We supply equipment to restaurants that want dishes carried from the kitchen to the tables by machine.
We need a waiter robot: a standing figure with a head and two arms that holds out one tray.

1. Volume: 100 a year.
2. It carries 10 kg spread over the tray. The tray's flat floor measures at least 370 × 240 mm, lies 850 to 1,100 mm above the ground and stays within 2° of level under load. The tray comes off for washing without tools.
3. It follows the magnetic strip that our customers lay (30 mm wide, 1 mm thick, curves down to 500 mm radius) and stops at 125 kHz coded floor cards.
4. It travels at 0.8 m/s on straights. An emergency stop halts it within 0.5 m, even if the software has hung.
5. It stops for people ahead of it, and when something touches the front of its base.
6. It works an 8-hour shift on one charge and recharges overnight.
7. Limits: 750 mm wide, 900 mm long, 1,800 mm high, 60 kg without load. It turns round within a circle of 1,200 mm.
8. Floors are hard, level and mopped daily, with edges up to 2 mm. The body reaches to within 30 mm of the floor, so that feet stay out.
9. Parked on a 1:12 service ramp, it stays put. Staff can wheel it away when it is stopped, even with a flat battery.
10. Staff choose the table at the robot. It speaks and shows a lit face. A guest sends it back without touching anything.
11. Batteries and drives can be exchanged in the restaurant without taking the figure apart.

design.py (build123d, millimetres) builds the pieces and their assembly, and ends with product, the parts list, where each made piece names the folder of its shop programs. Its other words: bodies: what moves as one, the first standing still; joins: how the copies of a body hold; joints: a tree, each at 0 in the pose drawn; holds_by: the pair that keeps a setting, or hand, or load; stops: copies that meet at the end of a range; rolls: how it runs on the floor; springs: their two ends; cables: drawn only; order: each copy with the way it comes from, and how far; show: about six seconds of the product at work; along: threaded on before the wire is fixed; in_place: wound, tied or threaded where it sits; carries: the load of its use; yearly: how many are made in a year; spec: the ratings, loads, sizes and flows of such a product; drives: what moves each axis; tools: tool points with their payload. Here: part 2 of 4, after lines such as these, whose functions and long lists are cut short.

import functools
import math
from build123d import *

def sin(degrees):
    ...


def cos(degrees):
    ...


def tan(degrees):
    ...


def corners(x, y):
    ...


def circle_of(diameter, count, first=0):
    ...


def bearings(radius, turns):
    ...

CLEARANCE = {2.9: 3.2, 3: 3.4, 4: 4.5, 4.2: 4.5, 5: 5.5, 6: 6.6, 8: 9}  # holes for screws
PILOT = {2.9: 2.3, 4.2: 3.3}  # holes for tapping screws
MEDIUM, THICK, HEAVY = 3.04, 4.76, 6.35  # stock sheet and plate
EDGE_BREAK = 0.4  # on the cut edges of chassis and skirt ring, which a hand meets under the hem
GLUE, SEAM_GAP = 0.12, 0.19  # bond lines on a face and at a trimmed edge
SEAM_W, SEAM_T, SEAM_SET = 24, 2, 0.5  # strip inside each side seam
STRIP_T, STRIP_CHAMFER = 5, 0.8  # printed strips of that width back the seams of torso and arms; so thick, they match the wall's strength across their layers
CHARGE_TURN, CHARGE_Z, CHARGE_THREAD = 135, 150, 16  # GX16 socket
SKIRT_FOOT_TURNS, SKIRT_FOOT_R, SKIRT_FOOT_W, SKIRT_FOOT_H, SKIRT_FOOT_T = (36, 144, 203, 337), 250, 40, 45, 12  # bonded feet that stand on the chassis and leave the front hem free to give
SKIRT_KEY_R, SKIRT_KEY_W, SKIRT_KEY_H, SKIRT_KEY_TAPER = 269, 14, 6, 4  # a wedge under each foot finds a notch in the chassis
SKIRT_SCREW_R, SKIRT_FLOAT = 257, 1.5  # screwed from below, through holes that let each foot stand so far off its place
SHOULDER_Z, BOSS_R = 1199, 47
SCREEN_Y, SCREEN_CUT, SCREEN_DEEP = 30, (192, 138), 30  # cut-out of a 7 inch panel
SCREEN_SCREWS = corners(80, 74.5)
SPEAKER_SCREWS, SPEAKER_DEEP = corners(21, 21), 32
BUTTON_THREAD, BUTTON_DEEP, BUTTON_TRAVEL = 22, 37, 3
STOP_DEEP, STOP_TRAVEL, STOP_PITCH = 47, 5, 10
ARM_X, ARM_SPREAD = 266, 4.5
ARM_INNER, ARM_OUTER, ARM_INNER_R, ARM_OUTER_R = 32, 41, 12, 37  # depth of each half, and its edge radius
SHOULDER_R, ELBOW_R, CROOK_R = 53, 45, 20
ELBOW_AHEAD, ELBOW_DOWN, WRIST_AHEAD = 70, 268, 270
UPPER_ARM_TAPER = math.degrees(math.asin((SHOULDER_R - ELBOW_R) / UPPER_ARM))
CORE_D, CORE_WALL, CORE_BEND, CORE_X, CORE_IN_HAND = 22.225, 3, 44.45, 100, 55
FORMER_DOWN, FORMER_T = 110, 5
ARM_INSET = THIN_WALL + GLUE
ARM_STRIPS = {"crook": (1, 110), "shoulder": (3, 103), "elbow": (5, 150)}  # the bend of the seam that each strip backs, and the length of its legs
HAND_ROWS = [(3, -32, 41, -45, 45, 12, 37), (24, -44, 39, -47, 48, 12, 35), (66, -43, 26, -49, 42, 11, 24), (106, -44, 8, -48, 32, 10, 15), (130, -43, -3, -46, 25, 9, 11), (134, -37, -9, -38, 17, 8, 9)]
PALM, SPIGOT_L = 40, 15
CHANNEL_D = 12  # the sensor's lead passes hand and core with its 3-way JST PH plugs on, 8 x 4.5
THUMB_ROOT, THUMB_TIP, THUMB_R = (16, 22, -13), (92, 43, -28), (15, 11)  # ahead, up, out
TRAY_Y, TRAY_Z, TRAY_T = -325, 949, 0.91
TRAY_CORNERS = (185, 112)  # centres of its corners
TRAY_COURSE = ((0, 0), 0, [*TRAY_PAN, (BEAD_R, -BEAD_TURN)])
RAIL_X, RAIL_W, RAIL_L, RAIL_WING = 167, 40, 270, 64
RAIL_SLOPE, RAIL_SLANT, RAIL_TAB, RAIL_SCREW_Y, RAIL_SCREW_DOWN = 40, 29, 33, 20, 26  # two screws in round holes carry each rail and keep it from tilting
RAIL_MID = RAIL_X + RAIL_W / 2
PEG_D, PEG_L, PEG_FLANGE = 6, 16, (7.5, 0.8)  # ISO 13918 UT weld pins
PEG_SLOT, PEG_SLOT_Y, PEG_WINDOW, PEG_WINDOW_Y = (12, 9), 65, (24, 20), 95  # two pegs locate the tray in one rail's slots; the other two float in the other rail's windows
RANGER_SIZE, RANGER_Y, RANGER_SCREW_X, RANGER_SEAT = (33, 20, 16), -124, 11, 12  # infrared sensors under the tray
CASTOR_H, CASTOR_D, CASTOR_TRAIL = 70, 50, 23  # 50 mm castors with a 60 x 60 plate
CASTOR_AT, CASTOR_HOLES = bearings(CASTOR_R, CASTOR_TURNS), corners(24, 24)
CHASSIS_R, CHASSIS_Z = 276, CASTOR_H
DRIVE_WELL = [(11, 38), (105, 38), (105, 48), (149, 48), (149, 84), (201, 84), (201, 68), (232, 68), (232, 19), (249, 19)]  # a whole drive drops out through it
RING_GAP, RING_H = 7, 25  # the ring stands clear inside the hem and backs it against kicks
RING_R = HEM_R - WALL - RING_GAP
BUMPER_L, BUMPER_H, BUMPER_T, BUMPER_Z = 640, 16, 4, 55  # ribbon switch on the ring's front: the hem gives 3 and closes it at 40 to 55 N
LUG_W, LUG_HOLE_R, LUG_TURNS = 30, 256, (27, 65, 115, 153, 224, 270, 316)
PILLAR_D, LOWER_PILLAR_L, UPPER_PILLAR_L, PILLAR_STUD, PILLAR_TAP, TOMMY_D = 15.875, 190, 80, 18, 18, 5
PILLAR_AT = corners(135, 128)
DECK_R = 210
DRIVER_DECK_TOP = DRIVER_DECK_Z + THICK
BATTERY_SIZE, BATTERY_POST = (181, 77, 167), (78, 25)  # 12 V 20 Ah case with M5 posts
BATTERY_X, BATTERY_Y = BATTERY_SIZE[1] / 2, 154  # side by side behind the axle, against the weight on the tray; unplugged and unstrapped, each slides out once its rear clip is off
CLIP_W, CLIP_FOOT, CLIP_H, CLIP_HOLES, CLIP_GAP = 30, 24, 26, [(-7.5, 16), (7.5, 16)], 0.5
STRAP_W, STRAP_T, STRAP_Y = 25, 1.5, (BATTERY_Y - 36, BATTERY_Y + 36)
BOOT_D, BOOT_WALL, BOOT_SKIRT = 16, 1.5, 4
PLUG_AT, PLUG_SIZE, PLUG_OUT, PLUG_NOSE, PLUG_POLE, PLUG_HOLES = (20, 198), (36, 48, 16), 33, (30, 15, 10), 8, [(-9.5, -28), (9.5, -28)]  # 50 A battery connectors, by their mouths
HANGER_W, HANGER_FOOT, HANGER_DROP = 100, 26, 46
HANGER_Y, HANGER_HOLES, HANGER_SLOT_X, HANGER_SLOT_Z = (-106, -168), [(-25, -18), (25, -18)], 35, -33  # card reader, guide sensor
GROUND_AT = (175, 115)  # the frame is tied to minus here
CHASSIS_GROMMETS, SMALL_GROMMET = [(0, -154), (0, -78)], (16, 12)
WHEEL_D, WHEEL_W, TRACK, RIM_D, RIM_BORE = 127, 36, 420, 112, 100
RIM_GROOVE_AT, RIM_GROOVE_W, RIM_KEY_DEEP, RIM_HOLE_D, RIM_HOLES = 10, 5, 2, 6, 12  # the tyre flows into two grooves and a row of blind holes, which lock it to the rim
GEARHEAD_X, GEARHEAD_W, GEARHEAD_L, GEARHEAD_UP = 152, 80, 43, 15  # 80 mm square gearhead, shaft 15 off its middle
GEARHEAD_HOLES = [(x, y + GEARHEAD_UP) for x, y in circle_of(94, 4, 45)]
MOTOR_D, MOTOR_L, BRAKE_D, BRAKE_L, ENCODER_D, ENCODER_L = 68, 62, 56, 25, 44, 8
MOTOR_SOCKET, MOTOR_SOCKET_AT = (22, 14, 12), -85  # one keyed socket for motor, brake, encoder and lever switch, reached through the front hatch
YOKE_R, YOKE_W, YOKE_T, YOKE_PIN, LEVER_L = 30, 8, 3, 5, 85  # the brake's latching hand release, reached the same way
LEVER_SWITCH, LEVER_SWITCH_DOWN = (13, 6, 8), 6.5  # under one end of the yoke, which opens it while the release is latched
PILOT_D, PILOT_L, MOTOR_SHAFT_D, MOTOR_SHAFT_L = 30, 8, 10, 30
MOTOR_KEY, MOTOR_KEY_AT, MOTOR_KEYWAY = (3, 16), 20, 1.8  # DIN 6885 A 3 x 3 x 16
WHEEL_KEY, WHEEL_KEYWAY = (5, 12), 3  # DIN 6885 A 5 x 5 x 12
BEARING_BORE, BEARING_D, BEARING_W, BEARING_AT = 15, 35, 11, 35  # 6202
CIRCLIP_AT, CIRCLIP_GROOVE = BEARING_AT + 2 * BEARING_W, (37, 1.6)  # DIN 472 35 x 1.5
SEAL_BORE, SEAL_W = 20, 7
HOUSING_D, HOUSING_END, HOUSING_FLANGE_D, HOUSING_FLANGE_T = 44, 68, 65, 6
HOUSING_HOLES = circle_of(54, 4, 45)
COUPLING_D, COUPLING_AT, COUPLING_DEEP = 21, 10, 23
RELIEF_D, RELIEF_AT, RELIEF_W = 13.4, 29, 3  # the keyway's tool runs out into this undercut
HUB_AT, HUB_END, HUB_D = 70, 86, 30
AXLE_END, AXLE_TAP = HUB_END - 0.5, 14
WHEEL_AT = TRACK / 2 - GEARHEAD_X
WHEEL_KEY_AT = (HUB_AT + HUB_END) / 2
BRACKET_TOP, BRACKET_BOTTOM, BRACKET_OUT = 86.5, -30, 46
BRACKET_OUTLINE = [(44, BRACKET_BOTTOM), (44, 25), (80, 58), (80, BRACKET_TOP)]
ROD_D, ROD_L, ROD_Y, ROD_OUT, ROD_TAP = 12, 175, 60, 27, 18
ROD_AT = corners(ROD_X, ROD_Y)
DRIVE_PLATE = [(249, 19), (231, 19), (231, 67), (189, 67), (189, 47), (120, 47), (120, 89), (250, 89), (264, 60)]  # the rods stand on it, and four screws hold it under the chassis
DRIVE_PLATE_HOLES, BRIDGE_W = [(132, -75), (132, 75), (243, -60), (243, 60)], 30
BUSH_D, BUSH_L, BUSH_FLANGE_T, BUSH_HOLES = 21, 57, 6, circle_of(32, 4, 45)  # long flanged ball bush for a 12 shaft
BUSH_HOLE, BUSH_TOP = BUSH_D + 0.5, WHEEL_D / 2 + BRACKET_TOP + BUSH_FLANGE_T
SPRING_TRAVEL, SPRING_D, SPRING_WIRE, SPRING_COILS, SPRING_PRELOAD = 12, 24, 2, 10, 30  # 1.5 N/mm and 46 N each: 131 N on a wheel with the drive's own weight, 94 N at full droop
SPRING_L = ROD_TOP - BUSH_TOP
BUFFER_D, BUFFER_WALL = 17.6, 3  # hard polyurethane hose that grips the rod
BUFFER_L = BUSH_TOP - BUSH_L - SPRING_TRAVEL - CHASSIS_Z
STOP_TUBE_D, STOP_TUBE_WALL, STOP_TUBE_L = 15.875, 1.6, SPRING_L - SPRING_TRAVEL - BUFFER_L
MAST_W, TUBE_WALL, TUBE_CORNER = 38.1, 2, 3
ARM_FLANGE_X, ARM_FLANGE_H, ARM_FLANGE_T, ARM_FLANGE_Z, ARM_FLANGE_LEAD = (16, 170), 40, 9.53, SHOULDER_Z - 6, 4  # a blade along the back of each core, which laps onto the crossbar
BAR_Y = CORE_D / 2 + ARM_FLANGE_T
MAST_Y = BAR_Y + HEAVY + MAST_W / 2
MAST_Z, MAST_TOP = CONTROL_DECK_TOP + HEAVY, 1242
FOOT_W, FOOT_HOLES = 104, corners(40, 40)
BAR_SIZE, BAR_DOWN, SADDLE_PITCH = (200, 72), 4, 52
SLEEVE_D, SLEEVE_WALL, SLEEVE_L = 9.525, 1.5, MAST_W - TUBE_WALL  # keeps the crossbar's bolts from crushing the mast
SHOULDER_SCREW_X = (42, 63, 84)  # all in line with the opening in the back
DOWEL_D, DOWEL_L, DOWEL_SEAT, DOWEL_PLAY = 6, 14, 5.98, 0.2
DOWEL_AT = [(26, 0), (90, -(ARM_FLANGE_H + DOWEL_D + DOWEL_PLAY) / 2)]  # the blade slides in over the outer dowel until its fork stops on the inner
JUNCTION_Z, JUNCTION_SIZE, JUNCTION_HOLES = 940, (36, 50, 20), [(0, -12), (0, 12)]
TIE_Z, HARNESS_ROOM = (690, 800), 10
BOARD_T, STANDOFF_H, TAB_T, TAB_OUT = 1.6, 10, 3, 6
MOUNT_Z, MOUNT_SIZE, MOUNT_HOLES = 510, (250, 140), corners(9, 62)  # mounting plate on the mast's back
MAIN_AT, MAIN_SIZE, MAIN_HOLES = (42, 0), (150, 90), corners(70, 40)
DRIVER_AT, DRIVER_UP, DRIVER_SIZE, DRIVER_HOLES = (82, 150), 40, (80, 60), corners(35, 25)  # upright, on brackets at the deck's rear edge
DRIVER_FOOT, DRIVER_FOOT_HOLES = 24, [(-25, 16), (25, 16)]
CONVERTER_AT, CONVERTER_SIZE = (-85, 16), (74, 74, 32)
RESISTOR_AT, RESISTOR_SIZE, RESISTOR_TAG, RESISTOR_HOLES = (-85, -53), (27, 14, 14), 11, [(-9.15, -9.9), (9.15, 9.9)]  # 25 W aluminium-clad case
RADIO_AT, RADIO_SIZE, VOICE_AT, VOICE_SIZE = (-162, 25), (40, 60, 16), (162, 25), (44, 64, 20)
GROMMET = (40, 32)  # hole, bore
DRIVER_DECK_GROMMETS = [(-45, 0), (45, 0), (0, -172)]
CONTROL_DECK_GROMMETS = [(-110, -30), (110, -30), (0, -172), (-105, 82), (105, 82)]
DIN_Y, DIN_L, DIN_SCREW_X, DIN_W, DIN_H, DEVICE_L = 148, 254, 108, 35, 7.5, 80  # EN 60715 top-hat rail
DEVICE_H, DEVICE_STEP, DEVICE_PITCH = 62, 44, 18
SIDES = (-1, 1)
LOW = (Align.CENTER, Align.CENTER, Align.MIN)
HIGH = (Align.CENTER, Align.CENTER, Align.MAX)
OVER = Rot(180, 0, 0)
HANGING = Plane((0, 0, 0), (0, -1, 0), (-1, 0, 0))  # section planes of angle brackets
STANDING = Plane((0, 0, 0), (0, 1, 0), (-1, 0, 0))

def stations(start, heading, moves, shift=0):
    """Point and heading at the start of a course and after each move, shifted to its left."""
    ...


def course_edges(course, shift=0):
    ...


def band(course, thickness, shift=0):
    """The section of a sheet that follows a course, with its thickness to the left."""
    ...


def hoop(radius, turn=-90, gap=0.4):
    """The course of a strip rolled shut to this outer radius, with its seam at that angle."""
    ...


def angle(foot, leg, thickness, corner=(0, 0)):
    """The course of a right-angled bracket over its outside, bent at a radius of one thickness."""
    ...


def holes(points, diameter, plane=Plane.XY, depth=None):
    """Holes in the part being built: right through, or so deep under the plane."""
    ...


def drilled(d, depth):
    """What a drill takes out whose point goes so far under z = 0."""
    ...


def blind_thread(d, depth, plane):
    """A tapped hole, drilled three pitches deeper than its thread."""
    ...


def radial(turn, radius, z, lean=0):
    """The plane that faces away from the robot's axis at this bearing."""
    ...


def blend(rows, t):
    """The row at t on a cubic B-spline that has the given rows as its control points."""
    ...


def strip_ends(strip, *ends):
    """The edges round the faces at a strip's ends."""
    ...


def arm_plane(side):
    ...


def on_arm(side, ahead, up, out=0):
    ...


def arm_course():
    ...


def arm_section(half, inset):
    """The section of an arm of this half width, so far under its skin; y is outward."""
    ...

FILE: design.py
def make_arm_strip(name):
    """Laps the seam round one bend of an arm; it is bonded into the outer half first. The bend starts on the origin, along x."""
    bend, leg = ARM_STRIPS[name]
    with BuildPart() as strip:
        with BuildSketch(Plane.YZ.offset(-leg)):
            with Locations((ELBOW_R, 0)):
                add(arm_section(ELBOW_R, ARM_INSET))
                add(arm_section(ELBOW_R, ARM_INSET + STRIP_T), mode=Mode.SUBTRACT)
            Rectangle(ELBOW_R, SEAM_W, mode=Mode.INTERSECT)
        path = Wire(course_edges(((-leg, 0), 0, [leg, arm_course()[2][bend], leg])))
        sweep(path=path)
        chamfer(strip_ends(strip, path @ 0, path @ 1), STRIP_CHAMFER)
    return strip.part


def make_arm_former():
    with BuildPart() as former:
        with BuildSketch():
            add(arm_section(SHOULDER_R - (FORMER_DOWN + FORMER_T / 2) * tan(UPPER_ARM_TAPER), ARM_INSET))
            with Locations((0, -ARM_INNER / 2)):
                SlotCenterToCenter(ARM_INNER, CORE_D + 2 * GLUE, rotation=90, mode=Mode.SUBTRACT)
        extrude(amount=FORMER_T / 2, both=True)
    return former.part


def core_points(side):
    return [Vector(side * CORE_X, 0, SHOULDER_Z), on_arm(side, 0, 0), on_arm(side, ELBOW_AHEAD, -ELBOW_DOWN), on_arm(side, WRIST_AHEAD + CORE_IN_HAND, -ELBOW_DOWN)]


def make_arm_core(side):
    points = core_points(side)
    with BuildPart() as core:
        with BuildLine() as path:
            FilletPolyline(*points, radius=CORE_BEND)
        with BuildSketch(Plane(points[0], z_dir=(side, 0, 0))):
            Circle(CORE_D / 2)
            Circle(CORE_D / 2 - CORE_WALL, mode=Mode.SUBTRACT)
        sweep(path=path.wire())
    return core.part


def make_arm_flange():
    (tip, root), half, jaw, lead_in = ARM_FLANGE_X, ARM_FLANGE_H / 2, (DOWEL_D + DOWEL_PLAY) / 2, ARM_FLANGE_LEAD
    with BuildPart() as flange:
        with BuildSketch():
            upper = [(root, half), (tip + lead_in, half), (tip, half - lead_in), (tip, jaw + lead_in), (tip + lead_in, jaw)]
            Polygon(*upper, *[(x, -y) for x, y in upper[::-1]], align=None)
            SlotCenterPoint((tip, 0), DOWEL_AT[0], 2 * jaw, mode=Mode.SUBTRACT)
        extrude(amount=ARM_FLANGE_T)
        holes([(x, 0) for x in SHOULDER_SCREW_X], 8)
    return flange.part


PALM_SCREWS = [(-TRAY_Y - WRIST_AHEAD + k * RAIL_SCREW_Y, -RAIL_SCREW_DOWN) for k in SIDES]


def make_hand(side):
    with BuildPart() as hand:
        for k in range(2 * len(HAND_ROWS) - 1):
            ahead, inner, outer, bottom, top, inner_r, outer_r = blend(HAND_ROWS, k / 2)
            with BuildSketch(Plane.YZ.offset(ahead)) as section:
                Polygon((bottom, inner), (top, inner), (top, outer), (bottom, outer), align=None)
                fillet(section.vertices().group_by(Axis.Y)[0], inner_r)
                fillet(section.vertices().group_by(Axis.Y)[-1], outer_r)
        loft()
        root, tip = Vector(THUMB_ROOT), Vector(THUMB_TIP)
        with BuildPart(Plane(root, z_dir=tip - root)) as thumb:
            Cone(*THUMB_R, (tip - root).length, align=LOW)
            fillet(thumb.edges().filter_by(GeomType.CIRCLE).sort_by(Axis.X)[-1], 0.9 * THUMB_R[1])
        spigot = Plane.YZ * arm_section(ELBOW_R, ARM_INSET)
        loft([spigot, Plane.YZ.offset(HAND_ROWS[0][0]) * arm_section(ELBOW_R, 0.6)], ruled=True)
        extrude(spigot, SPIGOT_L, dir=(-1, 0, 0))
        chamfer(hand.faces().sort_by(Axis.X)[0].edges(), 0.8)
        split(bisect_by=Plane.XY.offset(-PALM))
        with BuildSketch():  # socket for the core, with a roof that prints
            radius = CORE_D / 2 + GLUE
            Polygon((-SPIGOT_L, 0), (CORE_IN_HAND + 1 + radius, 0), (CORE_IN_HAND + 1, radius), (1 - SPIGOT_L, radius), (-SPIGOT_L, radius + 1), align=None)
        revolve(axis=Axis.X, mode=Mode.SUBTRACT)
        holes([(0, 0)], CHANNEL_D, Plane((CORE_IN_HAND, 0, 0), z_dir=(-1, 0, 1)), 2 * PALM)  # the sensor's lead
        holes(PALM_SCREWS, 6, Plane.XY.offset(10 - PALM), 11)  # for M5 heat-set inserts
        if side > 0:
            mirror(about=Plane.XY, mode=Mode.REPLACE)
    return hand.part


def palm_seats(side):
    """Where the rail's screws enter the palm, facing the tray."""
    return [Plane(on_arm(side, WRIST_AHEAD + ahead, up - ELBOW_DOWN, -PALM), (0, 1, 0), arm_plane(side).z_dir * side) for ahead, up in PALM_SCREWS]


def rail_course():
    """Over the top of the right rail, from the tab on the palm to its inner edge."""
    seat = palm_seats(1)[0].origin
    wing = [RAIL_TAB, (2 * THICK, 90 - ARM_SPREAD - RAIL_SLOPE), RAIL_SLANT, (2 * THICK, RAIL_SLOPE)]
    reach = stations((0, 0), 90 + ARM_SPREAD, wing)[-1][0]
    start = (seat.X + (seat.Z - TRAY_Z + reach.Y) * tan(ARM_SPREAD), -reach.Y)
    return start, 90 + ARM_SPREAD, [*wing, start[0] + reach.X - RAIL_X]


RAIL_AT = Pos(0, TRAY_Y, TRAY_Z)
RANGER_SCREWS = [(RAIL_MID + k * RANGER_SCREW_X, RANGER_Y) for k in SIDES]


def make_tray_rail():
    """One piece serves both hands, so it has slots and windows, and both ends are tapped for a sensor."""
    with BuildPart() as rail:
        extrude(Plane.XZ * band(rail_course(), THICK), RAIL_L / 2, both=True)
        with BuildSketch() as outline:
            with Locations((RAIL_MID, 0)):
                RectangleRounded(RAIL_W, RAIL_L, 4)
            with Locations((RAIL_MID + RAIL_W, 0)):
                Rectangle(2 * RAIL_W, RAIL_WING)
            fillet(outline.vertices().filter_by(lambda v: abs(v.X - RAIL_X - RAIL_W) < 0.01 and abs(v.Y) < RAIL_WING), 6)
        extrude(amount=100, both=True, mode=Mode.INTERSECT)
        with BuildSketch():
            with Locations(*[(RAIL_MID, end * PEG_SLOT_Y) for end in SIDES]):
                SlotOverall(*PEG_SLOT, rotation=90)
            with Locations(*[(RAIL_MID, end * PEG_WINDOW_Y) for end in SIDES]):
                RectangleRounded(*PEG_WINDOW, 4)
        extrude(amount=-THICK, mode=Mode.SUBTRACT)
        holes([(x, k * y) for x, y in RANGER_SCREWS for k in SIDES], 3)
        for seat in palm_seats(1):
            holes([(0, 0)], CLEARANCE[5], Plane(RAIL_AT.inverse() * seat.location))
    return rail.part


def round_the_tray(section):
    """The solid that a section makes as it is led round the tray's four corners and sides, with the floor between them."""
    x, y = TRAY_CORNERS
    floor = [p.Y for p in section.vertices() if abs(p.X) < 1e-6]
    with BuildPart() as solid:
        for turn, (px, py), length in zip((180, 270, 0, 90), corners(x, y), (2 * y, 2 * x, 2 * y, 2 * x)):
            rim = Pos(px, py) * Rot(0, 0, turn) * (Plane.XZ * section)
            revolve(rim, Axis((px, py, 0), (0, 0, 1)), 90)
            extrude(rim, length, dir=(sin(turn), -cos(turn), 0))
        with Locations((0, 0, min(floor))):
            Box(2 * x, 2 * y, max(floor) - min(floor), align=LOW)
    return solid.part


def make_tray():
    with BuildPart() as tray:
        add(round_the_tray(band(TRAY_COURSE, TRAY_T)))
    return tray.part


# ---------------------------------------------------------------- Chassis and decks

CASTOR_BOLTS = [(x + u, y + v) for x, y in CASTOR_AT for u, v in CASTOR_HOLES]
LUG_SCREWS, SKIRT_SCREWS = bearings(LUG_HOLE_R, LUG_TURNS), bearings(SKIRT_SCREW_R, SKIRT_FOOT_TURNS)
DRIVE_SCREWS = [(k * x, y) for k in SIDES for x, y in DRIVE_PLATE_HOLES]
CLIP_AT = [  # beside the batteries, ahead of them and behind them
    *(Pos(k * (BATTERY_SIZE[1] + CLIP_GAP), BATTERY_Y) * Rot(0, 0, -90 * k) for k in SIDES),
    *(Pos(k * BATTERY_X, BATTERY_Y + end * (BATTERY_SIZE[0] / 2 + CLIP_GAP)) * Rot(0, 0, 90 - 90 * end) for end in SIDES for k in SIDES)]
PLUG_PLACES = [(k * PLUG_AT[0], PLUG_AT[1]) for k in SIDES]
PLUG_SCREWS = [(x + u, y + v) for x, y in PLUG_PLACES for u, v in PLUG_HOLES]
CLIP_SCREWS = [tuple((place * Pos(x, y)).position)[:2] for place in CLIP_AT for x, y in CLIP_HOLES]
OPEN_THREADS = [*CLIP_SCREWS, GROUND_AT]  # nothing covers these holes under the chassis, so their mouths are countersunk
HANGER_SCREWS = [(x, at + y) for at in HANGER_Y for x, y in HANGER_HOLES]
DRIVER_FOOT_AT = [Pos(k * DRIVER_AT[0], DRIVER_AT[1], DRIVER_DECK_TOP) * Rot(0, 0, 180) for k in SIDES]
DRIVER_FOOT_SCREWS = [tuple((place * Pos(x, y)).position)[:2] for place in DRIVER_FOOT_AT for x, y in DRIVER_FOOT_HOLES]
MAIN_POSTS = [(MAIN_AT[0] + x, MAIN_AT[1] + y) for x, y in MAIN_HOLES]
RESISTOR_SCREWS = [(RESISTOR_AT[0] + x, RESISTOR_AT[1] + y) for x, y in RESISTOR_HOLES]
MAST_BOLTS = [(x, MAST_Y + y) for x, y in FOOT_HOLES]
DIN_SCREWS = [(k * DIN_SCREW_X, DIN_Y) for k in SIDES]


def tabs(size, at=(0, 0)):
    """Where the two fixing screws of a cased module stand."""
    return [(at[0], at[1] + k * (size[1] / 2 + TAB_OUT)) for k in SIDES]


def make_chassis(as_cut=False):
    with BuildPart() as chassis:
        with BuildSketch():
            Circle(CHASSIS_R)
            with BuildSketch(mode=Mode.SUBTRACT) as wells:
                Polygon(*[(x, -y) for x, y in DRIVE_WELL], *DRIVE_WELL[::-1], align=None)
                fillet(wells.vertices(), 4)
                mirror(about=Plane.YZ)
            with Locations(*[(k * (BATTERY_SIZE[1] + 2.5), y) for k in SIDES for y in STRAP_Y]):
                SlotOverall(STRAP_W + 10, 7, rotation=90, mode=Mode.SUBTRACT)
            with Locations(*[Rot(0, 0, turn) * Pos(CHASSIS_R, 0) for turn in SKIRT_FOOT_TURNS]):
                RectangleRounded(2 * (CHASSIS_R - SKIRT_KEY_R), SKIRT_KEY_W + 2 * SKIRT_FLOAT, 2, mode=Mode.SUBTRACT)
        extrude(amount=HEAVY)
        if not as_cut:
            chamfer(chassis.faces().filter_by(Plane.XY).edges(), EDGE_BREAK)
        holes(CASTOR_BOLTS, CLEARANCE[6])
        holes(LUG_SCREWS, CLEARANCE[5])
        holes(SKIRT_SCREWS, 5 + 2 * SKIRT_FLOAT)
        holes(PILLAR_AT, CLEARANCE[8])
        holes(CHASSIS_GROMMETS, SMALL_GROMMET[0])
        holes([*CLIP_SCREWS, *HANGER_SCREWS, *DRIVE_SCREWS, GROUND_AT], 5)
        if not as_cut:
            with Locations(*OPEN_THREADS):
                Cone(5 / 2 + EDGE_BREAK, 0, 5 / 2 + EDGE_BREAK, align=LOW, mode=Mode.SUBTRACT)
    return chassis.part


def make_skirt_ring(as_rolled=False):
    with BuildPart() as ring:
        extrude(band(hoop(RING_R, 0), THICK), RING_H, dir=(0, 0, -1))
        if not as_rolled:
            chamfer(ring.edges().filter_by(GeomType.CIRCLE), EDGE_BREAK)
    return ring.part


def make_ring_lug():
    with BuildPart() as lug:
        with BuildSketch():
            with Locations((LUG_HOLE_R - 12, 0)):
                RectangleRounded(2 * LUG_W, LUG_W, 5, align=(Align.MIN, Align.CENTER))
            Circle(RING_R - THICK, mode=Mode.INTERSECT)
        extrude(amount=-HEAVY)
        holes([(LUG_HOLE_R, 0)], 5)
    return lug.part


def make_driver_deck():
    with BuildPart() as deck:
        Cylinder(DECK_R, THICK, align=LOW)
        holes(PILLAR_AT, CLEARANCE[8])
        holes(DRIVER_DECK_GROMMETS, GROMMET[0])
        holes(PLUG_SCREWS, 3)
        holes(DRIVER_FOOT_SCREWS, 4)
    return deck.part


def make_control_deck():
    with BuildPart() as deck:
        Cylinder(DECK_R, THICK, align=LOW)
        holes(PILLAR_AT + MAST_BOLTS, CLEARANCE[8])
        holes(CONTROL_DECK_GROMMETS, GROMMET[0])
        holes(tabs(RADIO_SIZE, RADIO_AT) + tabs(VOICE_SIZE, VOICE_AT) + DIN_SCREWS, 4)
    return deck.part


def make_pillar(length, stud):
    """Tapped M8 below; above, an M8 stud or a second tapped hole."""
    with BuildPart() as pillar:
        Cylinder(PILLAR_D / 2, length, align=LOW)
        chamfer(pillar.edges().filter_by(GeomType.CIRCLE), 0.5)
        blind_thread(8, PILLAR_TAP, Plane(OVER))
        if stud:
            with Locations((0, 0, length)):
                Cylinder(4, PILLAR_STUD, align=LOW)
                chamfer(pillar.edges().sort_by(Axis.Z)[-1], 0.8)
        else:
            blind_thread(8, PILLAR_TAP, Plane.XY.offset(length))
        holes([(0, length / 2)], TOMMY_D, Plane.XZ)  # for a tommy bar
    return pillar.part


CLIP = angle(CLIP_FOOT, CLIP_H, MEDIUM)
HANGER = angle(HANGER_FOOT, HANGER_DROP, MEDIUM)
DRIVER_BRACKET = angle(DRIVER_FOOT, DRIVER_UP + DRIVER_SIZE[1] / 2 + 2, MEDIUM)


def make_battery_clip():
    with BuildPart() as clip:
        extrude(STANDING * band(CLIP, MEDIUM), CLIP_W / 2, both=True)
        fillet(clip.edges().filter_by(Axis.Y).group_by(Axis.Z)[-1] + clip.edges().filter_by(Axis.Z).group_by(Axis.Y)[-1], 3)
        holes(CLIP_HOLES, CLEARANCE[5])
    return clip.part


def make_sensor_hanger():
    with BuildPart() as hanger:
        extrude(HANGING * band(HANGER, MEDIUM), HANGER_W / 2, both=True)
        fillet(hanger.edges().filter_by(Axis.Y).group_by(Axis.Z)[0] + hanger.edges().filter_by(Axis.Z).group_by(Axis.Y)[0], 4)
        holes(HANGER_HOLES, CLEARANCE[5])
        with BuildSketch(Plane.XZ), Locations(*[(k * HANGER_SLOT_X, HANGER_SLOT_Z) for k in SIDES]):
            SlotCenterToCenter(10, CLEARANCE[4], rotation=90)  # sets the height over the floor
        extrude(amount=MEDIUM, mode=Mode.SUBTRACT)
    return hanger.part


def make_driver_bracket():
    with BuildPart() as bracket:
        extrude(STANDING * band(DRIVER_BRACKET, MEDIUM), DRIVER_SIZE[0] / 2 + 2, both=True)
        fillet(bracket.edges().filter_by(Axis.Y).group_by(Axis.Z)[-1] + bracket.edges().filter_by(Axis.Z).group_by(Axis.Y)[-1], 3)
        holes([(x, DRIVER_UP + z) for x, z in DRIVER_HOLES], 3, Plane.XZ)
        holes(DRIVER_FOOT_HOLES, CLEARANCE[4])
    return bracket.part


def make_mounting_plate():
    """Carries the main board, and cools the converter and the precharge resistor."""
    with BuildPart() as plate:
        with BuildSketch():
            RectangleRounded(*MOUNT_SIZE, 8)
        extrude(amount=MEDIUM)
        holes(MOUNT_HOLES, CLEARANCE[4.2])
        holes(MAIN_POSTS + RESISTOR_SCREWS, 3)
        holes(tabs(CONVERTER_SIZE, CONVERTER_AT), 4)
    return plate.part


# ---------------------------------------------------------------- Wheel drive
# A drive's z runs outward along the axle from the gearhead's face, and its y is up.

MOTOR_BRACKET = angle(BRACKET_OUT, BRACKET_TOP - BRACKET_BOTTOM, THICK, (0, BRACKET_TOP))
BRACKET_DECK = Plane((0, BRACKET_TOP, ROD_OUT), (1, 0, 0), (0, 1, 0))
BUSH_SCREWS = [(k * ROD_Y + x, y) for k in SIDES for x, y in BUSH_HOLES]


def make_motor_bracket():
    with BuildPart() as bracket:
        with BuildSketch() as outline:
            Polygon(*BRACKET_OUTLINE, *[(-x, y) for x, y in BRACKET_OUTLINE[::-1]], align=None)
            fillet(outline.vertices().sort_by(Axis.Y)[:-2], 8)
        extrude(amount=BRACKET_OUT)
        extrude(Plane.ZY * band(MOTOR_BRACKET, THICK), 2 * ROD_Y, both=True, mode=Mode.INTERSECT)
        fillet(bracket.edges().filter_by(Axis.Y).group_by(Axis.Z)[-1], 8)
        holes([(0, 0)], PILOT_D + 0.3)
        holes(GEARHEAD_HOLES, CLEARANCE[5])
        holes(HOUSING_HOLES, 4)
        holes([(k * ROD_Y, 0) for k in SIDES], BUSH_HOLE, BRACKET_DECK, THICK)
        holes(BUSH_SCREWS, 4, BRACKET_DECK, THICK)
    return bracket.part


def make_drive_plate():
    with BuildPart() as plate:
        with BuildSketch() as outline:
            Polygon(*DRIVE_PLATE[::-1], *[(x, -y) for x, y in DRIVE_PLATE], align=None)
            fillet(outline.vertices(), 3)
        extrude(amount=-THICK)
        holes(ROD_AT[1:3], CLEARANCE[6])
        holes(DRIVE_PLATE_HOLES, CLEARANCE[5])
    return plate.part


def make_spring_bridge():
    """Ties the tops of a drive's two rods and seats its springs."""
    with BuildPart() as bridge:
        with BuildSketch():
            SlotCenterToCenter(2 * ROD_Y, BRIDGE_W, rotation=90)
        extrude(amount=THICK)
        holes([(0, k * ROD_Y) for k in SIDES], CLEARANCE[6])
    return bridge.part


def turned(profile):
    """A solid of revolution about z from its (diameter, z) corners."""
    with BuildPart() as part:
        with BuildSketch(Plane.XZ):
            Polygon(*[(d / 2, z) for d, z in profile], align=None)
        revolve(axis=Axis.Z)
    return part.part


def make_bearing_housing():
    """The gearhead's pilot centres it; the bearings are a push fit in a 35 H7 bore, between a shoulder and a circlip."""
    face, groove = THICK + HOUSING_FLANGE_T, CIRCLIP_AT + CIRCLIP_GROOVE[1]
    outside = [(HOUSING_FLANGE_D, THICK), (HOUSING_FLANGE_D, face), (HOUSING_D, face), (HOUSING_D, HOUSING_END - 1), (HOUSING_D - 2, HOUSING_END)]
    inside = [(BEARING_D + 2, HOUSING_END), (BEARING_D, HOUSING_END - 1), (BEARING_D, groove), (CIRCLIP_GROOVE[0], groove), (CIRCLIP_GROOVE[0], CIRCLIP_AT), (BEARING_D, CIRCLIP_AT),
              (BEARING_D, BEARING_AT), (PILOT_D, BEARING_AT), (PILOT_D, THICK + 0.5), (PILOT_D + 1, THICK)]
    with BuildPart() as housing:
        add(turned(outside + inside))
        holes(HOUSING_HOLES, CLEARANCE[4])
    return housing.part


def key_seat(key, at, floor):
    """The pocket for a key with round ends, from this radius outward along x."""
    with BuildPart() as seat:
        with BuildSketch(Plane.YZ.offset(floor)), Locations((0, at)):
            SlotOverall(key[1], key[0], rotation=90)
        extrude(amount=key[0])
    return seat.part


JOURNAL_D, SLIP_D = BEARING_BORE + 0.01, BEARING_BORE - 0.03  # k5 under the bearings, a slip fit under sleeve and hub
MOTOR_KEY_TOP = MOTOR_SHAFT_D / 2 - MOTOR_KEYWAY + MOTOR_KEY[0] + 0.2
WHEEL_KEY_TOP = BEARING_BORE / 2 - WHEEL_KEYWAY + WHEEL_KEY[0] + 0.3


def make_axle():
    bottom = COUPLING_AT + COUPLING_DEEP
    outside = [(COUPLING_D - 1, COUPLING_AT), (COUPLING_D, COUPLING_AT + 0.5), (COUPLING_D, BEARING_AT), (JOURNAL_D, BEARING_AT), (JOURNAL_D, CIRCLIP_AT - 1.5), (SLIP_D, CIRCLIP_AT - 0.5),
               (SLIP_D, AXLE_END - 0.8), (SLIP_D - 1.6, AXLE_END)]
    inside = [(0, AXLE_END), (0, bottom), (MOTOR_SHAFT_D, bottom), (MOTOR_SHAFT_D, RELIEF_AT + RELIEF_W), (RELIEF_D, RELIEF_AT + RELIEF_W), (RELIEF_D, RELIEF_AT), (MOTOR_SHAFT_D, RELIEF_AT),
              (MOTOR_SHAFT_D, COUPLING_AT + 0.5), (MOTOR_SHAFT_D + 1, COUPLING_AT)]
    with BuildPart() as axle:
        add(turned(outside + inside))
        blind_thread(6, AXLE_TAP, Plane.XY.offset(AXLE_END))
        with Locations((0, 0, COUPLING_AT)):
            Box(MOTOR_KEY_TOP, MOTOR_KEY[0], RELIEF_AT - COUPLING_AT, align=(Align.MIN, Align.CENTER, Align.MIN), mode=Mode.SUBTRACT)
        add(key_seat(WHEEL_KEY, WHEEL_KEY_AT, BEARING_BORE / 2 - WHEEL_KEYWAY), mode=Mode.SUBTRACT)
    return axle.part


def make_seal_sleeve():
    """Spaces the hub off the bearings; the seal's lip runs on it."""
    with BuildPart() as sleeve:
        add(turned([(BEARING_BORE, CIRCLIP_AT), (SEAL_BORE, CIRCLIP_AT), (SEAL_BORE, HUB_AT - 2), (SEAL_BORE - 1.6, HUB_AT), (BEARING_BORE, HUB_AT)]))
    return sleeve.part


RIM_IN, RIM_OUT = WHEEL_AT - WHEEL_W / 2, WHEEL_AT + WHEEL_W / 2
RIM_GROOVES = [WHEEL_AT + k * RIM_GROOVE_AT - RIM_GROOVE_W / 2 for k in SIDES]
RIM_SEATS = [radial(360 * (k + 0.5) / RIM_HOLES, RIM_D / 2, WHEEL_AT) for k in range(RIM_HOLES)]
RIM_HOLE_DEEP = RIM_KEY_DEEP + 0.3 * RIM_HOLE_D  # to the drill's point


def rim_profile():
    floor = RIM_D - 2 * RIM_KEY_DEEP
    return [(RIM_D, RIM_IN), *(corner for z in RIM_GROOVES for corner in ((RIM_D, z), (floor, z), (floor, z + RIM_GROOVE_W), (RIM_D, z + RIM_GROOVE_W))), (RIM_D, RIM_OUT)]


def make_wheel_hub():
    outside = [*rim_profile(), (HUB_D, RIM_OUT), (HUB_D, HUB_END - 1), (HUB_D - 2, HUB_END), (BEARING_BORE, HUB_END)]
    inside = [(BEARING_BORE, HUB_AT + 0.5), (BEARING_BORE + 1, HUB_AT), (RIM_BORE, HUB_AT), (RIM_BORE, RIM_IN)]
    blind_hole = drilled(RIM_HOLE_D, RIM_HOLE_DEEP)
    with BuildPart() as hub:
        add(turned(outside + inside))
        with Locations(*RIM_SEATS):
            add(blind_hole, mode=Mode.SUBTRACT)
        with Locations((0, 0, HUB_AT)):
            Box(WHEEL_KEY_TOP, WHEEL_KEY[0], HUB_END - HUB_AT, align=(Align.MIN, Align.CENTER, Align.MIN), mode=Mode.SUBTRACT)
    return hub.part


def make_tyre():
    stud = drilled(RIM_HOLE_D, RIM_HOLE_DEEP)
    with BuildPart() as tyre:
        with BuildSketch(Plane.XZ) as section:
            crown, shoulder = WHEEL_D / 2, WHEEL_D / 2 - WHEEL_W / 2 * tan(1)
            Polygon((shoulder, RIM_IN), (crown, WHEEL_AT), (shoulder, RIM_OUT), *[(d / 2, z) for d, z in rim_profile()[::-1]], align=None)
            fillet(section.vertices().group_by(Axis.X)[-2], 4)
        revolve(axis=Axis.Z)
        with Locations(*RIM_SEATS):
            add(stud)
    return tyre.part


def tube(diameter, bore, length):
    with BuildPart() as part:
        Cylinder(diameter / 2, length, align=LOW)
        Hole(bore / 2)
    return part.part

def make_spring():
    return tube(SPRING_D, SPRING_D - 2 * SPRING_WIRE, SPRING_L)


def make_buffer():
    return tube(BUFFER_D, BUFFER_D - 2 * BUFFER_WALL, BUFFER_L)


def make_stop_tube():
    return tube(STOP_TUBE_D, STOP_TUBE_D - 2 * STOP_TUBE_WALL, STOP_TUBE_L)


# ---------------------------------------------------------------- Mast and crossbar

BAR = Plane((0, BAR_Y, ARM_FLANGE_Z), (-1, 0, 0), (0, 1, 0))  # the crossbar's front face
SADDLE_HOLES = [(0, k * SADDLE_PITCH / 2 - BAR_DOWN) for k in SIDES]
SADDLE_BOLTS = [(x, ARM_FLANGE_Z + up) for x, up in SADDLE_HOLES]
SHOULDER_HOLES = [(-side * x, 0) for side in SIDES for x in SHOULDER_SCREW_X]
DOWEL_HOLES = [(-side * x, up) for side in SIDES for x, up in DOWEL_AT]
SLEEVE_HOLE = 9.8
JUNCTION_SCREWS = [(x, JUNCTION_Z + z) for x, z in JUNCTION_HOLES]
MOUNT_SCREWS = [(x, MOUNT_Z + z) for x, z in MOUNT_HOLES]


def box_section(width):
    with BuildSketch() as section:
        RectangleRounded(width, width, TUBE_CORNER)
        RectangleRounded(width - 2 * TUBE_WALL, width - 2 * TUBE_WALL, TUBE_CORNER - TUBE_WALL, mode=Mode.SUBTRACT)
    return section.face()


def make_mast():
    with BuildPart() as mast:
        extrude(Pos(0, 0, MAST_Z) * box_section(MAST_W), MAST_TOP - MAST_Z)
        holes(SADDLE_BOLTS, CLEARANCE[6], Plane.XZ)
        holes(SADDLE_BOLTS, SLEEVE_HOLE, Plane.XZ, MAST_W)
        holes(JUNCTION_SCREWS + MOUNT_SCREWS, PILOT[4.2], Plane.XZ, MAST_W)
    return mast.part


def make_mast_foot():
    with BuildPart() as foot:
        with BuildSketch():
            RectangleRounded(FOOT_W, FOOT_W, 10)
        extrude(amount=HEAVY)
        holes(FOOT_HOLES, CLEARANCE[8])
    return foot.part


def make_crossbar():
    with BuildPart() as bar:
        with BuildSketch(), Locations((0, -BAR_DOWN)):
            RectangleRounded(*BAR_SIZE, 8)
        extrude(amount=HEAVY)
        holes(SADDLE_HOLES, 6)
        holes(SHOULDER_HOLES, CLEARANCE[8])
        holes(DOWEL_HOLES, DOWEL_SEAT)
    return bar.part


def make_mast_sleeve():
    return tube(SLEEVE_D, SLEEVE_D - 2 * SLEEVE_WALL, SLEEVE_L)


# ---------------------------------------------------------------- Boards


def make_board(size, screws):
    with BuildPart() as board:
        with BuildSketch():
            RectangleRounded(*size, 3)
        extrude(amount=BOARD_T)
        holes(screws, 3.2)
    return board.part


# ---------------------------------------------------------------- Standard parts

HEADS = {  # diameter, height and key of screw heads
    "ISO4762": {4: (7, 4, 3), 5: (8.5, 5, 4), 6: (10, 6, 5), 8: (13, 8, 6)},
    "ISO7380": {4: (7.6, 2.2, 2.5)},
    "ISO7045": {3: (5.6, 2.4, 0), 4: (8, 3.1, 0)},
    "TAPPING": {2.9: (5.5, 2.4, 0), 4.2: (8, 3.5, 0)},
}
LOCK_NUTS = {3: (5.5, 2.4, 4), 6: (10, 5.2, 7), 8: (13, 6.8, 9.2)}  # across flats, hexagon's height, height


@functools.cache
def make_screw(standard, d, length):
    across, high, key = HEADS[standard][d]
    with BuildPart() as screw:
        Cylinder(across / 2, high, align=LOW)
        fillet(screw.edges().sort_by(Axis.Z)[-1], high * (0.1 if standard == "ISO4762" else 0.7))
        with BuildSketch(Plane.XY.offset(high)):
            if key:
                RegularPolygon(key / 2, 6, major_radius=False)
            else:
                Rectangle(0.5 * across, 0.12 * across)
                Rectangle(0.12 * across, 0.5 * across)
        extrude(amount=-0.55 * high, mode=Mode.SUBTRACT)
        Cylinder(d / 2, length, align=HIGH)
        chamfer(screw.edges().sort_by(Axis.Z)[0], d * (0.4 if standard == "TAPPING" else 0.1))
    return screw.part


def make_nut(d, flats, high):
    with BuildPart() as nut:
        with BuildSketch():
            RegularPolygon(flats / 2, 6, major_radius=False)
        extrude(amount=high)
        Hole(d / 2)
    return nut.part


def make_terminal_bolt():
    with BuildPart() as bolt:
        with BuildSketch():
            RegularPolygon(4, 6, major_radius=False)
        extrude(amount=3.5)
        Cylinder(2.5, 8, align=HIGH)
        chamfer(bolt.edges().sort_by(Axis.Z)[0], 0.6)
    return bolt.part


def make_lock_nut(d):
    flats, hexagon, high = LOCK_NUTS[d]
    with BuildPart() as nut:
        add(make_nut(d, flats, hexagon))
        add(tube(0.94 * flats, d, high))
    return nut.part


def make_standoff():
    with BuildPart() as standoff:
        with BuildSketch():
            RegularPolygon(5.5 / 2, 6, major_radius=False)
        extrude(amount=STANDOFF_H)
        Cylinder(1.5, 6, align=HIGH)
        holes([(0, 0)], 3, Plane.XY.offset(STANDOFF_H), 6)
    return standoff.part


def make_dowel(d, length):
    with BuildPart() as dowel:
        Cylinder(d / 2, length, align=LOW)
        chamfer(dowel.edges().filter_by(GeomType.CIRCLE), d / 10)
    return dowel.part


def make_grommet(size, panel):
    """A snap bushing: its flange lies on the panel and its barb under it."""
    hole, bore = size
    with BuildPart() as grommet:
        add(turned([(bore, -2.5), (hole - 1, -2.5), (hole + 1, 0), (hole - 0.1, 0), (hole - 0.1, panel), (1.2 * hole, panel), (1.2 * hole, panel + 2), (bore, panel + 2)]))
        fillet(grommet.edges().filter_by(GeomType.CIRCLE).group_by(Axis.Z)[-1], 0.9)
    return grommet.part


def make_core_bush():
    """Guards the lead where it leaves the core; its flange lies on the tube's end."""
    bore = CORE_D - 2 * CORE_WALL
    return turned([(CHANNEL_D, -8), (bore - 1, -8), (bore, -7), (bore, 0), (CORE_D - 2, 0), (CORE_D - 2, 2), (CHANNEL_D + 2, 2), (CHANNEL_D, 1)])


def make_tray_peg():
    with BuildPart() as peg:
        Cylinder(PEG_D / 2, PEG_L, align=HIGH)
        chamfer(peg.edges().sort_by(Axis.Z)[0], 0.8)
        Cylinder(PEG_FLANGE[0] / 2, PEG_FLANGE[1], align=HIGH)
    return peg.part


def make_insert():
    with BuildPart() as insert:
        Cylinder(3, 8, align=HIGH)
        holes([(0, 0)], 5)
    return insert.part


def make_key(key):
    with BuildPart() as part:
        with BuildSketch():
            SlotOverall(key[1], key[0])
        extrude(amount=key[0])
        chamfer(part.edges().group_by(Axis.Z)[0] + part.edges().group_by(Axis.Z)[-1], 0.2)
    return part.part


def make_bearing_ring(outside, bore):
    with BuildPart() as ring:
        add(tube(outside, bore, BEARING_W))
        chamfer(ring.edges().filter_by(GeomType.CIRCLE).filter_by(lambda e: round(2 * e.radius) in (BEARING_D, BEARING_BORE)), 0.3)
    return ring.part


def make_circlip():
    with BuildPart() as ring:
        with BuildSketch():
            Circle(CIRCLIP_GROOVE[0] / 2)
            with Locations((0, -0.7)):
                Circle(15.8, mode=Mode.SUBTRACT)
            with Locations((-6, -15), (6, -15)):
                Circle(2.4)
                Circle(1.25, mode=Mode.SUBTRACT)
            Circle(CIRCLIP_GROOVE[0] / 2, mode=Mode.INTERSECT)
            Rectangle(8, CIRCLIP_GROOVE[0], align=(Align.CENTER, Align.MAX), mode=Mode.SUBTRACT)
        extrude(amount=1.5)
    return ring.part


def make_shaft_seal():
    """Its air side lies on z = 0."""
    return turned([(23, 0), (34, 0), (BEARING_D, 0.7), (BEARING_D, 6.3), (34, SEAL_W), (31, SEAL_W), (31, 2), (24.5, 2), (24.5, 6.6), (23.2, 6.6), (SEAL_BORE, 5), (23, 2)])


def make_castor_plate():
    with BuildPart() as plate:
        with BuildSketch():
            RectangleRounded(60, 60, 5)
        extrude(amount=-2)
        holes(CASTOR_HOLES, 6.2)
        add(turned([(0, -2), (29, -2), (37, -5.6), (8, -5.6), (8, -12.2), (11.6, -12.2), (7.2, -14), (0, -14)]))  # upper race and king pin
    return plate.part


CASTOR_AXLE = Plane((0, CASTOR_TRAIL, CASTOR_D / 2 - CASTOR_H), (0, 1, 0), (1, 0, 0))


def make_castor_fork():
    with BuildPart() as fork:
        with BuildSketch(Plane.XZ), Locations((0, -10 - CASTOR_H)):
            RectangleRounded(29, 2 * CASTOR_H, 5)
            RectangleRounded(25, 2 * CASTOR_H - 4, 3, mode=Mode.SUBTRACT)
        extrude(amount=CASTOR_D, both=True)
        with BuildSketch(Plane.YZ) as cheek:
            low = CASTOR_AXLE.origin.Z - 8
            Polygon((-20, -10), (-20, -18), (CASTOR_TRAIL - 3, low), (CASTOR_TRAIL + 10, low), (20, -10), align=None)
            fillet(cheek.vertices().group_by(Axis.Y)[0], 6)
        extrude(amount=CASTOR_D, both=True, mode=Mode.INTERSECT)
        add(turned([(0, -10), (40, -10), (37, -6), (0, -6)]))  # lower race
        holes([(0, 0)], 8.2, depth=14)
        with Locations(CASTOR_AXLE):
            Cylinder(3, 36)
        for k in SIDES:
            add(CASTOR_AXLE.offset(k * 16.5 - 2) * make_nut(5, 9.6, 4))
    return fork.part


def make_castor_wheel():
    with BuildPart() as wheel:
        with Locations(CASTOR_AXLE):
            Cylinder(CASTOR_D / 2, 20)
        fillet(wheel.edges().filter_by(GeomType.CIRCLE), 3.2)
        for k in SIDES:
            with Locations(CASTOR_AXLE.offset(10 * k)):
                Cylinder(0.33 * CASTOR_D, 12, mode=Mode.SUBTRACT)
        with Locations(CASTOR_AXLE):
            Cylinder(7.4, 24.6)
        holes([(0, 0)], 6.2, CASTOR_AXLE)
    return wheel.part


MOTOR_END = -GEARHEAD_L - MOTOR_L
YOKE_AT = Pos(0, GEARHEAD_UP, MOTOR_END - BRAKE_L / 2)
LEVER_SWING = math.degrees(math.acos(BRAKE_D / 2 / math.hypot(YOKE_R, YOKE_W / 2)) - math.atan2(YOKE_W / 2, YOKE_R))  # until the yoke meets the brake's case


def make_gearmotor():
    with BuildPart() as motor:
        with BuildSketch(), Locations((0, GEARHEAD_UP)):
            RectangleRounded(GEARHEAD_W, GEARHEAD_W, 6)
        extrude(amount=-GEARHEAD_L)
        with Locations((0, GEARHEAD_UP, -GEARHEAD_L)):
            Cylinder(MOTOR_D / 2, MOTOR_L, align=HIGH)
        fillet(motor.edges().sort_by(Axis.Z)[0], 3)
        with Locations((0, GEARHEAD_UP, MOTOR_END)):
            Cylinder(BRAKE_D / 2, BRAKE_L, align=HIGH)
            Cylinder(ENCODER_D / 2, BRAKE_L + ENCODER_L, align=HIGH)
        with Locations(YOKE_AT):
            Cylinder(YOKE_W / 2, 2 * YOKE_R - 0.8, rotation=(0, 90, 0))
            Cylinder(YOKE_PIN / 2, 2 * (YOKE_R + YOKE_T + 1), rotation=(0, 90, 0))
        with Locations(YOKE_AT * Pos(YOKE_R - 10, -LEVER_SWITCH_DOWN, 0)):
            Box(*LEVER_SWITCH, align=(Align.MIN, Align.MAX, Align.CENTER))
        with Locations((0, GEARHEAD_UP, MOTOR_SOCKET_AT)):
            Box(MOTOR_SOCKET[0], MOTOR_D / 2 + MOTOR_SOCKET[1], MOTOR_SOCKET[2], align=(Align.CENTER, Align.MIN, Align.CENTER))
        Cylinder(PILOT_D / 2 - 0.03, PILOT_L, align=LOW)
        holes([(0, 0)], MOTOR_SHAFT_D + 0.1, Plane.XY.offset(PILOT_L), 3 * PILOT_L)
        holes(GEARHEAD_HOLES, 5, depth=14)
    return motor.part


def make_brake_lever():
    """Its yoke turns about x."""
    with BuildPart() as lever:
        extrude(band(((-YOKE_R, -YOKE_PIN), 90, [YOKE_PIN, (YOKE_R, -180), YOKE_PIN]), YOKE_T), YOKE_W / 2, both=True)
        with Locations(Plane.ZX.offset(LEVER_L)):
            Cylinder(3, LEVER_L - YOKE_R - 1, align=HIGH)
            Cylinder(6, 22, align=HIGH)
        fillet(lever.edges().sort_by(Axis.Y)[-1], 3)
        holes([(0, 0)], YOKE_PIN + 0.1, Plane.YZ)
    return lever.part


def make_gearmotor_shaft():
    with BuildPart() as shaft:
        with Locations((0, 0, MOTOR_SHAFT_L)):
            Cylinder(MOTOR_SHAFT_D / 2 - 0.015, MOTOR_SHAFT_L + 2 * PILOT_L - 0.1, align=HIGH)
        chamfer(shaft.edges().sort_by(Axis.Z)[-1], 0.5)
        add(key_seat(MOTOR_KEY, MOTOR_KEY_AT, MOTOR_SHAFT_D / 2 - MOTOR_KEYWAY), mode=Mode.SUBTRACT)
    return shaft.part


def make_guide_rod():
    with BuildPart() as rod:
        Cylinder(ROD_D / 2 - 0.01, ROD_L, align=LOW)
        chamfer(rod.edges().filter_by(GeomType.CIRCLE), 0.6)
        holes([(0, 0)], 6, Plane(OVER), ROD_TAP)
        holes([(0, 0)], 6, Plane.XY.offset(ROD_L), ROD_TAP)
    return rod.part


def make_ball_bush():
    with BuildPart() as bush:
        with BuildSketch():
            Rectangle(32, 32)
            Circle(21, mode=Mode.INTERSECT)
        extrude(amount=BUSH_FLANGE_T)
        Cylinder(BUSH_D / 2, BUSH_L - BUSH_FLANGE_T, align=HIGH)
        holes([(0, 0)], ROD_D + 0.02)
        holes(BUSH_HOLES, CLEARANCE[4])
    return bush.part


# ---------------------------------------------------------------- Bought electrics

POST_TOP = BATTERY_SIZE[2]
BATTERY_POSTS = [(k * BATTERY_POST[0], BATTERY_POST[1]) for k in SIDES]  # minus, plus
LUG_L = 22


def block(size, corner=2):
    """A case with round corners that stands on z = 0."""
    with BuildPart() as case:
        with BuildSketch():
            RectangleRounded(size[0], size[1], corner)
        extrude(amount=size[2])
    return case.part


def make_battery():
    with BuildPart() as battery:
        add(block((*BATTERY_SIZE[:2], POST_TOP), 4))
        with Locations(*[(x + math.copysign(2, x), y + 2, POST_TOP) for x, y in BATTERY_POSTS]):
            Box(26, 26, 6, align=HIGH, mode=Mode.SUBTRACT)
        with Locations(*[(x, y, POST_TOP) for x, y in BATTERY_POSTS]):
            Cylinder(6, 6, align=HIGH)
        holes(BATTERY_POSTS, 5, Plane.XY.offset(POST_TOP), 10)
    return battery.part


def make_battery_strap():
    wide, high = 2 * BATTERY_SIZE[1], POST_TOP + HEAVY
    with BuildPart() as strap:
        with BuildSketch(Plane.XZ), Locations((0, high / 2)):
            RectangleRounded(wide + 2 * STRAP_T, high + 2 * STRAP_T, STRAP_T)
            Rectangle(wide, high, mode=Mode.SUBTRACT)
        extrude(amount=STRAP_W / 2, both=True)
    return strap.part


def make_ring_terminal():
    with BuildPart() as terminal:
        with BuildSketch():
            Circle(5)
            Rectangle(5, LUG_L / 2, align=(Align.CENTER, Align.MIN))
        extrude(amount=1)
        with Locations(Plane((0, LUG_L, 3), z_dir=(0, 1, 0))):
            Cylinder(3, 13, align=HIGH)
        holes([(0, 0)], 5.3)
    return terminal.part


def make_terminal_boot():
    """Pushed onto the bolt's head, it covers post, bolt and ring terminal."""
    high = 6 + BOOT_WALL
    with BuildPart() as boot:
        with Locations((0, 0, -BOOT_SKIRT)):
            Cylinder(BOOT_D / 2, BOOT_SKIRT + high, align=LOW)
        Box(6 + 2 * BOOT_WALL, LUG_L, high, align=(Align.CENTER, Align.MIN, Align.MIN))
        with BuildSketch(Plane.XY.offset(1.2)):  # room for post and tongue
            Circle(BOOT_D / 2 - BOOT_WALL)
            Rectangle(6.2, LUG_L, align=(Align.CENTER, Align.MIN))
        extrude(amount=-high, mode=Mode.SUBTRACT)
        with Locations((0, LUG_L, 0)):  # room for the barrel
            Box(6.2, 13.5, 6.1, align=(Align.CENTER, Align.MAX, Align.MIN), mode=Mode.SUBTRACT)
        with BuildSketch():
            RegularPolygon(4, 6, major_radius=False)
        extrude(amount=4.5, mode=Mode.SUBTRACT)
    return boot.part


def make_battery_socket():
    """Its mouth lies on y = 0 and faces +y."""
    with BuildPart() as socket:
        Box(*PLUG_SIZE, align=(Align.CENTER, Align.MAX, Align.MIN))
        fillet(socket.edges().filter_by(Axis.Y), 1.5)
        with Locations((0, 0, PLUG_SIZE[2] / 2)):
            Box(*(size + 0.1 for size in PLUG_NOSE), align=(Align.CENTER, Align.MAX, Align.CENTER), mode=Mode.SUBTRACT)
        holes(PLUG_HOLES, CLEARANCE[3])
    return socket.part


def make_battery_plug():
    with BuildPart() as plug:
        with Locations((0, 0, PLUG_SIZE[2] / 2)):
            Box(PLUG_SIZE[0], PLUG_OUT, PLUG_SIZE[2] - 1, align=(Align.CENTER, Align.MIN, Align.CENTER))
            fillet(plug.edges().filter_by(Axis.Y), 1.5)
            Box(*PLUG_NOSE, align=(Align.CENTER, Align.MAX, Align.CENTER))
        chamfer(plug.faces().sort_by(Axis.Y)[0].edges(), 1)
    return plug.part


def make_floor_sensor(size):
    """Screwed by its front face, which lies on y = 0."""
    with BuildPart() as sensor:
        with Locations((0, size[1] / 2, 0)):
            Box(*size)
        fillet(sensor.edges().filter_by(Axis.Y), 3)
        holes([(k * HANGER_SLOT_X, 0) for k in SIDES], 4, Plane.XZ, 10)
    return sensor.part


def make_module(size, fins=0, aerial=0):
    with BuildPart() as module:
        add(block(size))
        add(block((0.5 * size[0], size[1] + 4 * TAB_OUT, TAB_T), 4))
        holes(tabs(size), CLEARANCE[4])
        if fins:
            with Locations((0, 0, size[2])), GridLocations(size[0] / (fins + 1), 0, fins, 1):
                Box(0.6 * size[0] / (fins + 1), size[1], 8, align=HIGH, mode=Mode.SUBTRACT)
        if aerial:
            with Locations((0, size[1] / 4, size[2])):
                Cylinder(4, aerial, align=LOW)
    return module.part


def make_resistor():
    length, wide, high = RESISTOR_SIZE
    with BuildPart() as resistor:
        Box(*RESISTOR_SIZE, align=LOW)
        fillet(resistor.edges().filter_by(Axis.X).group_by(Axis.Z)[-1], 4)
        add(block((length, 2 * wide, TAB_T)))
        with Locations((0, 0, high / 2)):
            Cylinder(1.5, length + 2 * RESISTOR_TAG, rotation=(0, 90, 0))
        holes(RESISTOR_HOLES, 3.2)
    return resistor.part


def make_bumper_switch():
    span = math.degrees(BUMPER_L / RING_R)
    with BuildPart() as switch:
        with BuildSketch(Plane.XZ.rotated((0, 0, -90 - span / 2))), Locations((RING_R + BUMPER_T / 2, 0)):
            RectangleRounded(BUMPER_T, BUMPER_H, 1)
        revolve(axis=Axis.Z, revolution_arc=span)
    return switch.part


def make_din_rail():
    with BuildPart() as rail:
        with BuildSketch(Plane.YZ):
            right = [(13.5, 0), (13.5, DIN_H - 1), (DIN_W / 2, DIN_H - 1), (DIN_W / 2, DIN_H), (12.5, DIN_H), (12.5, 1)]
            Polygon(*right, *[(-y, z) for y, z in right[::-1]], align=None)
        extrude(amount=DIN_L / 2, both=True)
        holes([(k * DIN_SCREW_X, 0) for k in SIDES], CLEARANCE[4])
    return rail.part


def make_din_device(width, lever=False):
    """A DIN 43880 case that hooks under the rail's lips; z = 0 is the rail's top."""
    with BuildPart() as device:
        with BuildSketch(Plane.YZ):
            right = [(DIN_W / 2, 0), (DIN_W / 2, -1), (DIN_W / 2 - 0.6, -1), (DIN_W / 2 + 0.5, -5), (DEVICE_L / 2, -5), (DEVICE_L / 2, DEVICE_STEP), (22.5, DEVICE_STEP), (22.5, DEVICE_H)]
            Polygon(*right, *[(-y, z) for y, z in right[::-1]], align=None)
        extrude(amount=width / 2 - 0.2, both=True)
        holes([(x * DEVICE_PITCH, k * 32) for x in [n - (width / DEVICE_PITCH - 1) / 2 for n in range(width // DEVICE_PITCH)] for k in SIDES], 7, Plane.XY.offset(DEVICE_STEP), 3)  # terminal screws
        if lever:
            with Locations((0, 6, DEVICE_H)):
                Box(width - 6, 8, 10, align=LOW)
    return device.part


def make_junction():
    with BuildPart() as junction:
        add(block(JUNCTION_SIZE))
        holes(JUNCTION_HOLES, CLEARANCE[4.2])
    return junction.part


def make_cable_tie():
    with BuildPart() as tie:
        with BuildSketch(), Locations((0, HARNESS_ROOM / 2)):
            RectangleRounded(MAST_W + 2.6, MAST_W + HARNESS_ROOM + 2.6, TUBE_CORNER + 1.3)
            RectangleRounded(MAST_W, MAST_W + HARNESS_ROOM, TUBE_CORNER, mode=Mode.SUBTRACT)
        extrude(amount=2.4, both=True)
        with Locations((MAST_W / 2 + 3, 0, 0)):
            Box(5, 8, 7.9)
    return tie.part


def make_barrel_sensor(thread, deep, bezel):
    """A sensor in a threaded barrel, whose bezel seats on z = 0."""
    return turned([(0, -deep), (thread, -deep), (thread, 0), (bezel, 0), (bezel, 1), (bezel - 2, 2), (thread - 3, 2), (thread - 3, 1.5), (0, 1.5)])


def make_charge_socket():
    """Its flange seats on z = 0 behind the panel."""
    with BuildPart() as socket:
        add(turned([(0, -7.5), (CHARGE_THREAD, -7.5), (CHARGE_THREAD, -2.5), (19, -2.5), (19, 0), (CHARGE_THREAD, 0), (CHARGE_THREAD, 11.5), (13.2, 11.5), (13.2, 1), (0, 1)]))
        with Locations((0, 0, -1.25)), PolarLocations(3.8, 3, 30):
            Cylinder(1, 21.5)
    return socket.part


SCREEN_BEZEL, SCREEN_GLASS = (SCREEN_CUT[0] + 12, SCREEN_CUT[1] + 19, 6), (156, 88, 1)


def make_screen():
    with BuildPart() as screen:
        add(block(SCREEN_BEZEL, 5))
        add(OVER * block((SCREEN_CUT[0] - 2, SCREEN_CUT[1] - 2, SCREEN_DEEP)))
        add(Pos(0, 0, SCREEN_BEZEL[2] - SCREEN_GLASS[2]) * block(SCREEN_GLASS), mode=Mode.SUBTRACT)
        holes(SCREEN_SCREWS, 3, Plane(OVER), 4.5)
    return screen.part


def make_speaker():
    """Its flange faces +z on z = 0."""
    with BuildPart() as speaker:
        add(OVER * block((52, 52, 2), 5))
        add(turned([(0, -2), (46, -2), (40, -18), (40, -SPEAKER_DEEP), (0, -SPEAKER_DEEP)]))
        add(turned([(0, 0), (44, 0), (16, -13), (0, -10)]), mode=Mode.SUBTRACT)
        holes(SPEAKER_SCREWS, CLEARANCE[3], depth=3)
    return speaker.part


def make_push_switch():
    body = [(0, 7 - BUTTON_DEEP), (20, 7 - BUTTON_DEEP), (20, -16), (BUTTON_THREAD, -16), (BUTTON_THREAD, 0), (25, 0), (25, 1.4), (23.4, 2.2), (17.2, 2.2), (17.2, -0.3 - BUTTON_TRAVEL), (0, -0.3 - BUTTON_TRAVEL)]
    with BuildPart() as switch:
        add(turned(body))
        with Locations((0, 0, -BUTTON_DEEP), *[(x, y, -BUTTON_DEEP) for x, y in circle_of(11, 4)]):
            Box(0.5, 2.8, 7, align=LOW)
    return switch.part


def make_push_button():
    return turned([(0, -0.3), (17, -0.3), (17, 2.2), (16.4, 2.5), (0, 2.5)])


def make_stop_body():
    return turned([(0, -13), (BUTTON_THREAD, -13), (BUTTON_THREAD, 0), (29.5, 0), (29.5, 10), (27.5, 11), (18.3, 11), (18.3, 10 - STOP_TRAVEL - 3), (0, 10 - STOP_TRAVEL - 3)])


def make_stop_head():
    with BuildPart() as head:
        with Locations((0, 0, 20)):
            Cylinder(20, 19, align=LOW)
        fillet(head.edges().sort_by(Axis.Z)[-1], 9.5)
        with Locations((0, 0, 7)):
            Cylinder(9, 13, align=LOW)
    return head.part


def make_stop_contacts():
    with BuildPart() as contacts:
        add(Pos(0, 0, -19) * block((29.5, 29.5, 6)))
        with Locations(*[(k * STOP_PITCH / 2, 0, -STOP_DEEP) for k in SIDES]):
            Box(STOP_PITCH - 0.3, 38, STOP_DEEP - 19, align=LOW)
        holes(corners(STOP_PITCH / 2, 14), 6.5, Plane(Pos(0, 0, -STOP_DEEP) * OVER), 1)  # terminal screws
    return contacts.part
